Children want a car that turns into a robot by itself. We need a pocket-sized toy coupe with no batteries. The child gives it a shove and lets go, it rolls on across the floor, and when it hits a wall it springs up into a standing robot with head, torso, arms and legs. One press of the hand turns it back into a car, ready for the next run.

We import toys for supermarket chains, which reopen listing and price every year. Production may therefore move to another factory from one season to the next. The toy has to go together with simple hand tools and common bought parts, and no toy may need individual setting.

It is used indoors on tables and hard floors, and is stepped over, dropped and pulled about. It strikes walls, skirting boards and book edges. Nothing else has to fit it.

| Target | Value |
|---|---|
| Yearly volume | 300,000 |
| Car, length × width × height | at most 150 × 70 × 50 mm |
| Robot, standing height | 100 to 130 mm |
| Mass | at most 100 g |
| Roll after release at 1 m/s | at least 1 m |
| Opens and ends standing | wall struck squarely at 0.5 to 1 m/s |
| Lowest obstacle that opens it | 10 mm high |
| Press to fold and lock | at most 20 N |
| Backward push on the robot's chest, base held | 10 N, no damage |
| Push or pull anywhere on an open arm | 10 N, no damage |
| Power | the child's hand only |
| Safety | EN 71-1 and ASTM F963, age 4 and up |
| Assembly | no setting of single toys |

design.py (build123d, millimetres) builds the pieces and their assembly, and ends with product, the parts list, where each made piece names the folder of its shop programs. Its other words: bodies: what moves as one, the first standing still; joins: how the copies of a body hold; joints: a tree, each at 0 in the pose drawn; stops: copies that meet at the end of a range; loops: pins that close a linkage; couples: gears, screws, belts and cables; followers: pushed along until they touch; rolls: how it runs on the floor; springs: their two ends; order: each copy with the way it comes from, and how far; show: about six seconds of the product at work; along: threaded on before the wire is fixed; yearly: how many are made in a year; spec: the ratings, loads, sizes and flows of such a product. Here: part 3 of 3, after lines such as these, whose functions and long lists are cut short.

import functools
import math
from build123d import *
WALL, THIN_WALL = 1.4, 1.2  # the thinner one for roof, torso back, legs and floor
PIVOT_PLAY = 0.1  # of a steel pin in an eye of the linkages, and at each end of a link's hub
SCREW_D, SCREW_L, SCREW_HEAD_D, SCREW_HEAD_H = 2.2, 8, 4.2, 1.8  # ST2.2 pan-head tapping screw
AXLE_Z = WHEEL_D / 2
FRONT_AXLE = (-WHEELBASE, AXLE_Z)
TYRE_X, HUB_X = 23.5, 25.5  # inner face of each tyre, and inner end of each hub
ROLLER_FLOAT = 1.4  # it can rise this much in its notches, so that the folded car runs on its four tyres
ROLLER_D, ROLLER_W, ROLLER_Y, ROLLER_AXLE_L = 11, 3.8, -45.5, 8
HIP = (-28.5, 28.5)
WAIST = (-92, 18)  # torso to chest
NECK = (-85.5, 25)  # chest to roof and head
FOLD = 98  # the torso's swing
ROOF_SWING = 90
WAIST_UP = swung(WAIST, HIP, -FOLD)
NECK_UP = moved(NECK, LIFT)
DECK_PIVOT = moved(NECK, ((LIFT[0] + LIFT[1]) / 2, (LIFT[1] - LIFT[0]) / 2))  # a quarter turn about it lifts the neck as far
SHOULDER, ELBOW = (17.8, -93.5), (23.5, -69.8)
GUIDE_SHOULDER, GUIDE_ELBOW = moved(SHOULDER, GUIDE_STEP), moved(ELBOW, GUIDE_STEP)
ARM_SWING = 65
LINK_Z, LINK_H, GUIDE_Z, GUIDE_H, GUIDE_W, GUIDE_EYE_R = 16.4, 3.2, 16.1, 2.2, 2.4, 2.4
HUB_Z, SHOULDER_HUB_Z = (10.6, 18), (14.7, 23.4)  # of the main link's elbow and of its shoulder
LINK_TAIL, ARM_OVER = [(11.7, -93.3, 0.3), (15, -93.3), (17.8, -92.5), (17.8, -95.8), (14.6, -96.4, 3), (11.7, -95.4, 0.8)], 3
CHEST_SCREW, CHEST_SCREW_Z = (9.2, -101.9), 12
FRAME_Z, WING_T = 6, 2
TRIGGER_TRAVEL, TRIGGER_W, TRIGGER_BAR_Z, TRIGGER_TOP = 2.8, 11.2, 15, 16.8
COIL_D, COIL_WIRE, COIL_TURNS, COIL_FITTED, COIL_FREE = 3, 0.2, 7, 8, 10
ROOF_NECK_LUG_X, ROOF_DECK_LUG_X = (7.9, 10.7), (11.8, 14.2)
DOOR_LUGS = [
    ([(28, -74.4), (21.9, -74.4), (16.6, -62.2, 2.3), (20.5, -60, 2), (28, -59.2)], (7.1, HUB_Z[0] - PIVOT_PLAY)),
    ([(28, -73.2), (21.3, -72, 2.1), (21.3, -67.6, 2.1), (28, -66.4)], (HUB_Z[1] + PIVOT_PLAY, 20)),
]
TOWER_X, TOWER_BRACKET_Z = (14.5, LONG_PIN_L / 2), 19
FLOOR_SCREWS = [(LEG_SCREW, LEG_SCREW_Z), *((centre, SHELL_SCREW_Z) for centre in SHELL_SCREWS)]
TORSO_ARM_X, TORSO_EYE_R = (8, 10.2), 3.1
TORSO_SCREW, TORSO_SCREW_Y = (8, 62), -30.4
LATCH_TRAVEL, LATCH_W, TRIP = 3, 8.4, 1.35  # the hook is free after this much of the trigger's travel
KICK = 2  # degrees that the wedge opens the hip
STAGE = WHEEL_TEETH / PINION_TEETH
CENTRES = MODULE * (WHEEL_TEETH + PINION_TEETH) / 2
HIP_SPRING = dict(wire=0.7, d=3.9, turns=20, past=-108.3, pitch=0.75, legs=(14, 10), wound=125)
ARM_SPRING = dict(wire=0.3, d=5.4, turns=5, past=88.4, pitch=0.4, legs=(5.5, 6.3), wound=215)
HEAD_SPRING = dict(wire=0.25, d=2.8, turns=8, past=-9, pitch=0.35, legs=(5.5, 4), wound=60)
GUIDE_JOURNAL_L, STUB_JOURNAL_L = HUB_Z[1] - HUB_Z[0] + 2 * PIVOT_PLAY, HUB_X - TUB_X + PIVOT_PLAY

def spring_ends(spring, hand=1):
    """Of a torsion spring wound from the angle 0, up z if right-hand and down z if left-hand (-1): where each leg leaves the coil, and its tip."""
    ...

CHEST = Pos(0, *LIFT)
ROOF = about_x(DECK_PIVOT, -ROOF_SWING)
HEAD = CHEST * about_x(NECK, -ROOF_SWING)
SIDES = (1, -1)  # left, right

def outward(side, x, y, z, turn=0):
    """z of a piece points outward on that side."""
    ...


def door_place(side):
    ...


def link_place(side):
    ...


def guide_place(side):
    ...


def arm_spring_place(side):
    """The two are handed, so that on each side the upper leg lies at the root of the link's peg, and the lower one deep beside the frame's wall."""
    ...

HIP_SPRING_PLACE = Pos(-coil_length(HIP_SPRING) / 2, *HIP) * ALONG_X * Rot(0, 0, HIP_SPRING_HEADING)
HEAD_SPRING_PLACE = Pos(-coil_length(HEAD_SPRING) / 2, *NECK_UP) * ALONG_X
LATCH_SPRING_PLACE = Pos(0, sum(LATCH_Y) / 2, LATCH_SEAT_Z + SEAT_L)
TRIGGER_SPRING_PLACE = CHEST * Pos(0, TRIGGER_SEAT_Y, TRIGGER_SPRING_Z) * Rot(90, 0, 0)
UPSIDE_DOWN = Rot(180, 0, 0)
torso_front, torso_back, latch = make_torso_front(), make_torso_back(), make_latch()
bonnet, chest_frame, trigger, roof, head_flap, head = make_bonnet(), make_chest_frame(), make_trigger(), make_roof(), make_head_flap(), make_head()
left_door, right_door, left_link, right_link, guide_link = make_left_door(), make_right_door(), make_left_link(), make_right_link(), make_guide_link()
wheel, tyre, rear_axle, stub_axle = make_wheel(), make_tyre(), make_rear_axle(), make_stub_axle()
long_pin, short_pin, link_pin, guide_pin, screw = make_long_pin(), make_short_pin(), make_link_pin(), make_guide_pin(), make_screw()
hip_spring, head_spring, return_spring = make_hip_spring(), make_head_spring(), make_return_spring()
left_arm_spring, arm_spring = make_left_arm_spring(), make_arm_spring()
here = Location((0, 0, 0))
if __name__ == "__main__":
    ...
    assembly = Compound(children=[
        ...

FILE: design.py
        *[door_place(s) * outward(s, TYRE_X, *FRONT_AXLE) * wheel for s in SIDES],  # Wheel
        *[outward(s, TYRE_X, 0, AXLE_Z) * tyre for s in SIDES],  # Tyre
        *[door_place(s) * outward(s, TYRE_X, *FRONT_AXLE) * tyre for s in SIDES],  # Tyre
        *[door_place(s) * outward(-s, STUB_JOURNAL_L - HUB_X, *FRONT_AXLE) * stub_axle for s in SIDES],  # Stub axle
        here * torso_front,  # Torso front-1
        here * torso_back,  # Torso back-1
        here * latch,  # Latch-1
        LATCH_SPRING_PLACE * return_spring,  # Return spring-1
        HIP_SPRING_PLACE * hip_spring,  # Hip spring-1
        *[outward(-1, TOWER_X[1], *pivot) * long_pin for pivot in (HIP, DECK_PIVOT)],  # Long pin
        CHEST * chest_frame,  # Chest frame-1
        CHEST * bonnet,  # Bonnet-1
        CHEST * trigger,  # Trigger-1
        TRIGGER_SPRING_PLACE * return_spring,  # Return spring-2
        *[CHEST * outward(1, xs[1], *pivot) * short_pin for xs, pivot in ((TORSO_ARM_X, WAIST), (ROOF_NECK_LUG_X, NECK))],  # Short pin
        *[CHEST * Pos(s * SHOULDER[0], SHOULDER[1], FRAME_Z) * UPSIDE_DOWN * short_pin for s in SIDES],  # Short pin
        ROOF * roof,  # Roof-1
        HEAD * head_flap,  # Head flap-1
        here * head,  # Head-1
        HEAD_SPRING_PLACE * head_spring,  # Head spring-1
        link_place(1) * left_link,  # Left link-1
        link_place(-1) * right_link,  # Right link-1
        *[guide_place(s) * guide_link for s in SIDES],  # Guide link
        arm_spring_place(1) * left_arm_spring,  # Left arm spring-1
        arm_spring_place(-1) * arm_spring,  # Arm spring-1
        door_place(1) * left_door,  # Left door-1
        door_place(-1) * right_door,  # Right door-1
        *[door_place(s) * Pos(s * ELBOW[0], ELBOW[1], DOOR_LUGS[0][1][0]) * UPSIDE_DOWN * link_pin for s in SIDES],  # Link pin
        *[CHEST * Pos(s * GUIDE_SHOULDER[0], GUIDE_SHOULDER[1], HUB_Z[1] + PIVOT_PLAY) * guide_pin for s in SIDES],  # Guide pin
        *[door_place(s) * Pos(s * GUIDE_ELBOW[0], GUIDE_ELBOW[1], HUB_Z[1] + PIVOT_PLAY) * guide_pin for s in SIDES],  # Guide pin
        *[Pos(s * x, y, z - WALL) * UPSIDE_DOWN * screw for (x, y), z in FLOOR_SCREWS for s in SIDES],  # Screw
        *[Pos(s * TORSO_SCREW[0], TORSO_SCREW_Y + WALL, TORSO_SCREW[1]) * Rot(-90, 0, 0) * screw for s in SIDES],  # Screw
        *[CHEST * Pos(s * CHEST_SCREW[0], CHEST_SCREW[1], CHEST_SCREW_Z - WALL) * UPSIDE_DOWN * screw for s in SIDES],  # Screw
    ])

BLACK = "#17181a plastic"
X, Y, Z = [1, 0, 0], [0, 1, 0], [0, 0, 1]


def made(name, material, finish, **more):
    return {name: {"folder": name.lower().replace(" ", "_"), "material": material, "finish": finish, **more}}


def copies(name, *numbers):
    return [f"{name}-{n}" for n in numbers]


def at(place, *point):
    return list((place * Pos(*point)).position)


def leg_tips(copy, place, spring, first, last, hand=1):
    (_, a), (_, b) = spring_ends(spring, hand)
    return {"copy": copy, "from": [first, at(place, *a)], "to": [last, at(place, *b)]}


def hinge(name, on, moves, point, axis, span=None, **more):
    return {"name": name, "type": "hinge", "on": on, "moves": moves, "at": point, "axis": axis, **({"range": span} if span else {}), **more}


def arm_joints(side, s):
    up = [0, 0, s]
    return [
        hinge(f"{side} shoulder", "chest", f"{side} link", at(CHEST, s * SHOULDER[0], SHOULDER[1], LINK_Z), up, [-ARM_OVER, ARM_SWING]),
        hinge(f"{side} elbow", f"{side} link", f"{side} arm", at(door_place(s), s * ELBOW[0], ELBOW[1], LINK_Z), up, [-ARM_SWING, ARM_OVER]),
        hinge(f"{side} guide", "chest", f"{side} guide link", at(CHEST, s * GUIDE_SHOULDER[0], GUIDE_SHOULDER[1], LINK_Z), up, [-ARM_OVER, ARM_SWING]),
        hinge(f"{side} front wheel", f"{side} arm", f"{side} wheel", at(door_place(s), s * HUB_X, *FRONT_AXLE), X),
    ]


def put(*names, way=None, travel=30):
    return {"put": list(names), **({"from": way, "travel": travel} if way else {})}


def wheel_group(n):
    out = [1 if n % 2 else -1, 0, 0]
    return {"group": f"wheel {n}", "steps": [put(f"Wheel-{n}"), put(f"Tyre-{n}", way=[-out[0], 0, 0], travel=10)]}


UP, DOWN, BACK, FRONT, LEFT, RIGHT = Z, [0, 0, -1], Y, [0, -1, 0], X, [-1, 0, 0]
RUN_UP = 120  # how far the car rolls before it strikes
ARMS = (("left", 1, 1), ("right", -1, 2))  # name, side, number of its copies
ARM_SPRINGS = ("Left arm spring-1", "Arm spring-1")

product = {
    "name": "Crash-and-transform robot car",
    "yearly": 300000,
    "pieces": {
        **{k: v for name in ("Floor", "Legs", "Rear shell", "Spoiler", "Torso front", "Torso back", "Chest frame", "Bonnet", "Roof", "Head flap", "Left door", "Right door") for k, v in made(name, "ABS", BLACK).items()},
        **made("Head", "ABS", "#58595b plastic"),
        **made("Wheel", "ABS", "#9a9893 plastic"),
        **made("Tyre", "TPE", "black rubber"),
        **made("Motor case", "ABS", BLACK),
        **made("Motor lid", "ABS", BLACK),
        **made("Roller", "acetal (POM)", BLACK),
        **made("Trigger", "acetal (POM)", BLACK),
        **made("Latch", "acetal (POM)", BLACK),
        **made("Left link", "acetal (POM)", BLACK),
        **made("Right link", "acetal (POM)", BLACK),
        **made("Guide link", "acetal (POM)", BLACK),
        **made("Axle gear", "acetal (POM)", "white plastic"),
        **made("Cluster gear", "PA6", "white plastic"),
        **made("Flywheel pinion", "acetal (POM)", "white plastic"),
        **made("Flywheel disc", "steel DC01", "zinc steel"),
        **{k: v for name in ("Rear axle", "Stub axle", "Gear shaft", "Long pin", "Short pin", "Link pin", "Guide pin") for k, v in made(name, "cold-heading steel C10C", "nickel").items()},
        **{k: v for name in ("Hip spring", "Arm spring", "Left arm spring", "Head spring", "Return spring") for k, v in made(name, "spring steel", "steel").items()},
        "Screw": {"bought": f"TAPPING {SCREW_D}x{SCREW_L}"},
    },
    "bodies": {
        "base": ["Floor-1", "Legs-1", "Rear shell-1", "Spoiler-1", "Motor case-1", "Motor lid-1", "Hip spring-1", *copies("Long pin", 1, 2), *copies("Screw", *range(1, 7))],
        "rear wheels": ["Rear axle-1", "Axle gear-1", *copies("Wheel", 1, 2), *copies("Tyre", 1, 2)],
        "cluster": ["Cluster gear-1", "Gear shaft-1"],
        "flywheel": ["Flywheel pinion-1", "Gear shaft-2", *copies("Flywheel disc", 1, 2)],
        "roller": ["Roller-1"],
        "torso": ["Torso front-1", "Torso back-1", "Return spring-1", "Short pin-1", *copies("Screw", 7, 8)],
        "latch": ["Latch-1"],
        "chest": ["Chest frame-1", "Bonnet-1", "Return spring-2", "Head spring-1", *ARM_SPRINGS, *copies("Short pin", 3, 4), *copies("Guide pin", 1, 2), *copies("Screw", 9, 10)],
        "trigger": ["Trigger-1"],
        "roof": ["Roof-1", "Short pin-2"],
        "head": ["Head flap-1", "Head-1"],
        **{f"{side} link": [f"{side.title()} link-1"] for side, _, _ in ARMS},
        **{f"{side} guide link": [f"Guide link-{n}"] for side, _, n in ARMS},
        **{f"{side} arm": [f"{side.title()} door-1", f"Link pin-{n}", f"Guide pin-{n + 2}"] for side, _, n in ARMS},
        **{f"{side} wheel": [f"Wheel-{n + 2}", f"Tyre-{n + 2}", f"Stub axle-{n}"] for side, _, n in ARMS},
    },
    "joins": [
        *[[f"Tyre-{n}", f"Wheel-{n}", "press"] for n in range(1, 5)],
        *[[name, "Rear axle-1", "press"] for name in ("Axle gear-1", "Wheel-1", "Wheel-2")],
        *[[f"Stub axle-{n}", f"Wheel-{n + 2}", "press"] for n in (1, 2)],
        ["Cluster gear-1", "Gear shaft-1", "press"],
        ["Gear shaft-2", "Flywheel pinion-1", "press"],
        # A push fit only: the hub's flat turns the discs, and collar and lid keep them on it
        *[[name, "Flywheel pinion-1", "press"] for name in copies("Flywheel disc", 1, 2)],
        ["Motor lid-1", "Motor case-1", "glue"],
        ["Spoiler-1", "Rear shell-1", "glue"],
        ["Head-1", "Head flap-1", "glue"],
        *[[name, "Legs-1", "press"] for name in copies("Long pin", 1, 2)],
        ["Short pin-1", "Torso back-1", "press"],
        ["Short pin-2", "Roof-1", "press"],
        *[[name, "Chest frame-1", "press"] for name in (*copies("Short pin", 3, 4), *copies("Guide pin", 1, 2))],
        *[[name, f"{side.title()} door-1", "press"] for side, _, n in ARMS for name in (f"Link pin-{n}", f"Guide pin-{n + 2}")],
    ],
    # The hip alone sets waist, roof and shoulders, through the loops and the studs
    "joints": [
        hinge("rear axle", "base", "rear wheels", [0, 0, AXLE_Z], X),
        hinge("cluster", "base", "cluster", [0, -CENTRES, AXLE_Z], X),
        hinge("flywheel", "base", "flywheel", [0, -2 * CENTRES, AXLE_Z], X),
        # The robot settles on the top of its notches, 2 degrees forward; it is drawn level
        {"name": "roller", "type": "turn-slide", "on": "base", "moves": "roller", "at": [0, ROLLER_Y, ROLLER_D / 2], "axis": UP, "about": X, "range": [0, ROLLER_FLOAT]},
        # Only opening needs the trigger: in closing, the catch's ramp pushes the latch aside. Latched, the hip lies under a degree short of its stop
        hinge("hip", "base", "torso", [0, *HIP], X, [0, FOLD], after={"trigger": TRIP}),
        hinge("waist", "torso", "chest", [0, *WAIST_UP], X, [-FOLD, 0]),
        hinge("roof", "base", "roof", [0, *DECK_PIVOT], X, [0, ROOF_SWING]),
        hinge("neck", "chest", "head", [0, *NECK_UP], X, [0, ROOF_SWING]),
        *[joint for side, s, _ in ARMS for joint in arm_joints(side, s)],
        {"name": "trigger", "type": "slide", "on": "chest", "moves": "trigger", "at": at(TRIGGER_SPRING_PLACE, 0, 0, 0), "axis": BACK, "range": [0, TRIGGER_TRAVEL]},
        {"name": "latch", "type": "slide", "on": "torso", "moves": "latch", "at": at(LATCH_SPRING_PLACE, 0, 0, 0), "axis": DOWN, "range": [0, LATCH_TRAVEL]},
    ],
    "loops": [
        {"between": ["roof", "chest"], "at": [0, *NECK_UP], "axis": X},
        *[{"between": [f"{side} guide link", f"{side} arm"], "at": at(door_place(s), s * GUIDE_ELBOW[0], GUIDE_ELBOW[1], LINK_Z), "axis": Z} for side, s, _ in ARMS],
    ],
    "stops": [
        {"joint": "roller.slide", "at": ROLLER_FLOAT, "between": ["Roller-1", "Legs-1"]},
        {"joint": "hip", "at": 0, "between": ["Torso back-1", "Legs-1"]},
        {"joint": "hip", "at": FOLD, "between": ["Torso back-1", "Legs-1"]},
        *[{"joint": f"{side} shoulder", "at": end, "between": [f"{side.title()} {piece}-1", "Chest frame-1"]} for side, _, _ in ARMS for end, piece in ((-ARM_OVER, "link"), (ARM_SWING, "door"))],
        {"joint": "trigger", "at": 0, "between": ["Trigger-1", "Bonnet-1"]},
        {"joint": "trigger", "at": TRIGGER_TRAVEL, "between": ["Trigger-1", "Chest frame-1"]},
        *[{"joint": "latch", "at": end, "between": ["Latch-1", "Torso front-1"]} for end in (0, LATCH_TRAVEL)],
    ],
    # No cables, boards or supply: the hand winds the springs and spins the flywheel
    "couples": [
        {"follows": "cluster", "drive": "rear axle", "ratio": -STAGE, "between": ["Cluster gear-1", "Axle gear-1"]},
        {"follows": "flywheel", "drive": "cluster", "ratio": -STAGE, "between": ["Flywheel pinion-1", "Cluster gear-1"]},
        # No teeth: each arm is a parallelogram, whose pin in the guide link turns elbow and guide exactly as far as the shoulder
        *[{"follows": f"{side} elbow", "drive": f"{side} shoulder", "ratio": -1, "between": [f"Guide pin-{n + 2}", f"Guide link-{n}"]} for side, _, n in ARMS],
        *[{"follows": f"{side} guide", "drive": f"{side} elbow", "ratio": -1, "between": [f"Guide link-{n}", f"Guide pin-{n + 2}"]} for side, _, n in ARMS],
    ],

    "followers": [
        {"joint": "neck", "between": ["Head flap-1", "Roof-1"], "toward": -1},
        {"joint": "latch", "between": ["Latch-1", "Trigger-1"], "toward": -1},
        *[{"joint": f"{side} shoulder", "between": [f"{side.title()} link-1", "Torso back-1"], "toward": 1} for side, _, _ in ARMS],
    ],
    "springs": [
        leg_tips("Hip spring-1", HIP_SPRING_PLACE, HIP_SPRING, "base", "torso"),
        leg_tips("Head spring-1", HEAD_SPRING_PLACE, HEAD_SPRING, "chest", "head"),
        # Each sits round the boss under its link, wound between the link's peg and the frame's wall
        *[leg_tips(copy, arm_spring_place(s), ARM_SPRING, f"{side} link", "chest", -s) for copy, (side, s, _) in zip(ARM_SPRINGS, ARMS)],
        {"copy": "Return spring-1", "from": ["torso", at(LATCH_SPRING_PLACE, 0, 0, 0)], "to": ["latch", at(LATCH_SPRING_PLACE, 0, 0, COIL_FITTED)]},
        {"copy": "Return spring-2", "from": ["chest", at(TRIGGER_SPRING_PLACE, 0, 0, 0)], "to": ["trigger", at(TRIGGER_SPRING_PLACE, 0, 0, COIL_FITTED)]},
    ],
    "rolls": {"along": FRONT, "wheels": [["rear axle", "Tyre-1"], ["roller.turn", "Roller-1"]]},
    "order": [
        *[wheel_group(n) for n in range(1, 5)],
        {"group": "axle", "steps": [put("Rear axle-1"), put("Axle gear-1", way=LEFT, travel=40)]},
        {"group": "cluster", "steps": [put("Gear shaft-1"), put("Cluster gear-1", way=LEFT)]},
        {"group": "flywheel", "steps": [put("Gear shaft-2"), put("Flywheel pinion-1", way=LEFT), put("Flywheel disc-1", way=LEFT), put("Flywheel disc-2", way=LEFT)]},
        {"group": "motor", "steps": [put("Motor case-1"), put("@axle", way=LEFT, travel=40), put("@cluster", way=LEFT), put("@flywheel", way=LEFT), put("Motor lid-1", way=LEFT, travel=40)]},
        {"group": "head", "steps": [put("Head flap-1"), put("Head-1", way=FRONT, travel=15)]},
        *[{"group": f"{side} arm", "steps": [put(f"{side.title()} door-1"), put(f"@wheel {n + 2}", way=[s, 0, 0], travel=15), put(f"Stub axle-{n}", way=[-s, 0, 0], travel=12)]} for side, s, n in ARMS],
        {"group": "breastplate", "steps": [put("Torso front-1"), put("Latch-1", way=BACK, travel=12), put("Return spring-1", way=BACK, travel=12), put("Hip spring-1", way=BACK, travel=20)]},
        {"group": "body", "steps": [
            put("Chest frame-1"),
            put("Return spring-2", way=UP),
            put("Trigger-1", way=FRONT),
            put(*copies("Guide link", 1, 2), way=UP, travel=20),
            put(*copies("Guide pin", 1, 2), way=UP, travel=25),
            put("Torso back-1", way=BACK, travel=40),
            put("Short pin-1", way=LEFT, travel=40),
            put(*copies("Short pin", 3, 4), way=DOWN, travel=22),
            put(*ARM_SPRINGS, way=UP, travel=20),
            put("Left link-1", "Right link-1", way=UP, travel=20),
            put("Bonnet-1", way=UP),
            put(*copies("Screw", 9, 10), way=DOWN, travel=14),
            {"put": ["@breastplate"], "path": [[0, -3, 0], [0, 0, -4], [0, -30, 0]]},
            put(*copies("Screw", 7, 8), way=BACK, travel=16),
        ]},
        put("Legs-1"),
        put("Roof-1", way=UP),
        put("Long pin-2", way=RIGHT, travel=40),
        put("@body", way=FRONT, travel=60),
        put("Long pin-1", way=RIGHT, travel=40),
        put("Head spring-1", way=UP),
        put("@head", way=UP),
        put("Short pin-2", way=LEFT, travel=40),
        # The base is closed upside down: roller and motor lie in legs and shell until the floor is on
        put("Rear shell-1", way=BACK, travel=50),
        put("Roller-1", way=DOWN, travel=15),
        put("@motor", way=DOWN),
        put("Floor-1", way=DOWN),
        put(*copies("Screw", *range(1, 7)), way=DOWN, travel=25),
        put("Spoiler-1", way=UP, travel=10),
        put("@wheel 1", way=LEFT, travel=15),
        put("@wheel 2", way=RIGHT, travel=15),
        put("@left arm", way=LEFT),
        put("@right arm", way=RIGHT),
        put(*copies("Link pin", 1, 2), way=DOWN, travel=15),
        put(*copies("Guide pin", 3, 4), way=UP, travel=25),
    ],
    "show": [
        {"move": {"trigger": TRIP}, "seconds": 0.1},
        {"move": {"hip": FOLD}, "seconds": 1.8},
        {"move": {"trigger": 0}, "seconds": 0.1},
        {"move": {"roll": RUN_UP, **{f"{side} front wheel": math.degrees(RUN_UP / AXLE_Z) for side, _, _ in ARMS}}, "seconds": 1.8},
        {"move": {"trigger": TRIP}, "seconds": 0.2},
        {"move": {"trigger": TRIGGER_TRAVEL, "hip": FOLD - KICK}, "seconds": 0.3},
        {"move": {"hip": 0}, "seconds": 1.2},
        {"move": {"trigger": 0}, "seconds": 0.5},
    ],
    "spec": {"size": [None, None, 115], "grams": 75},
}
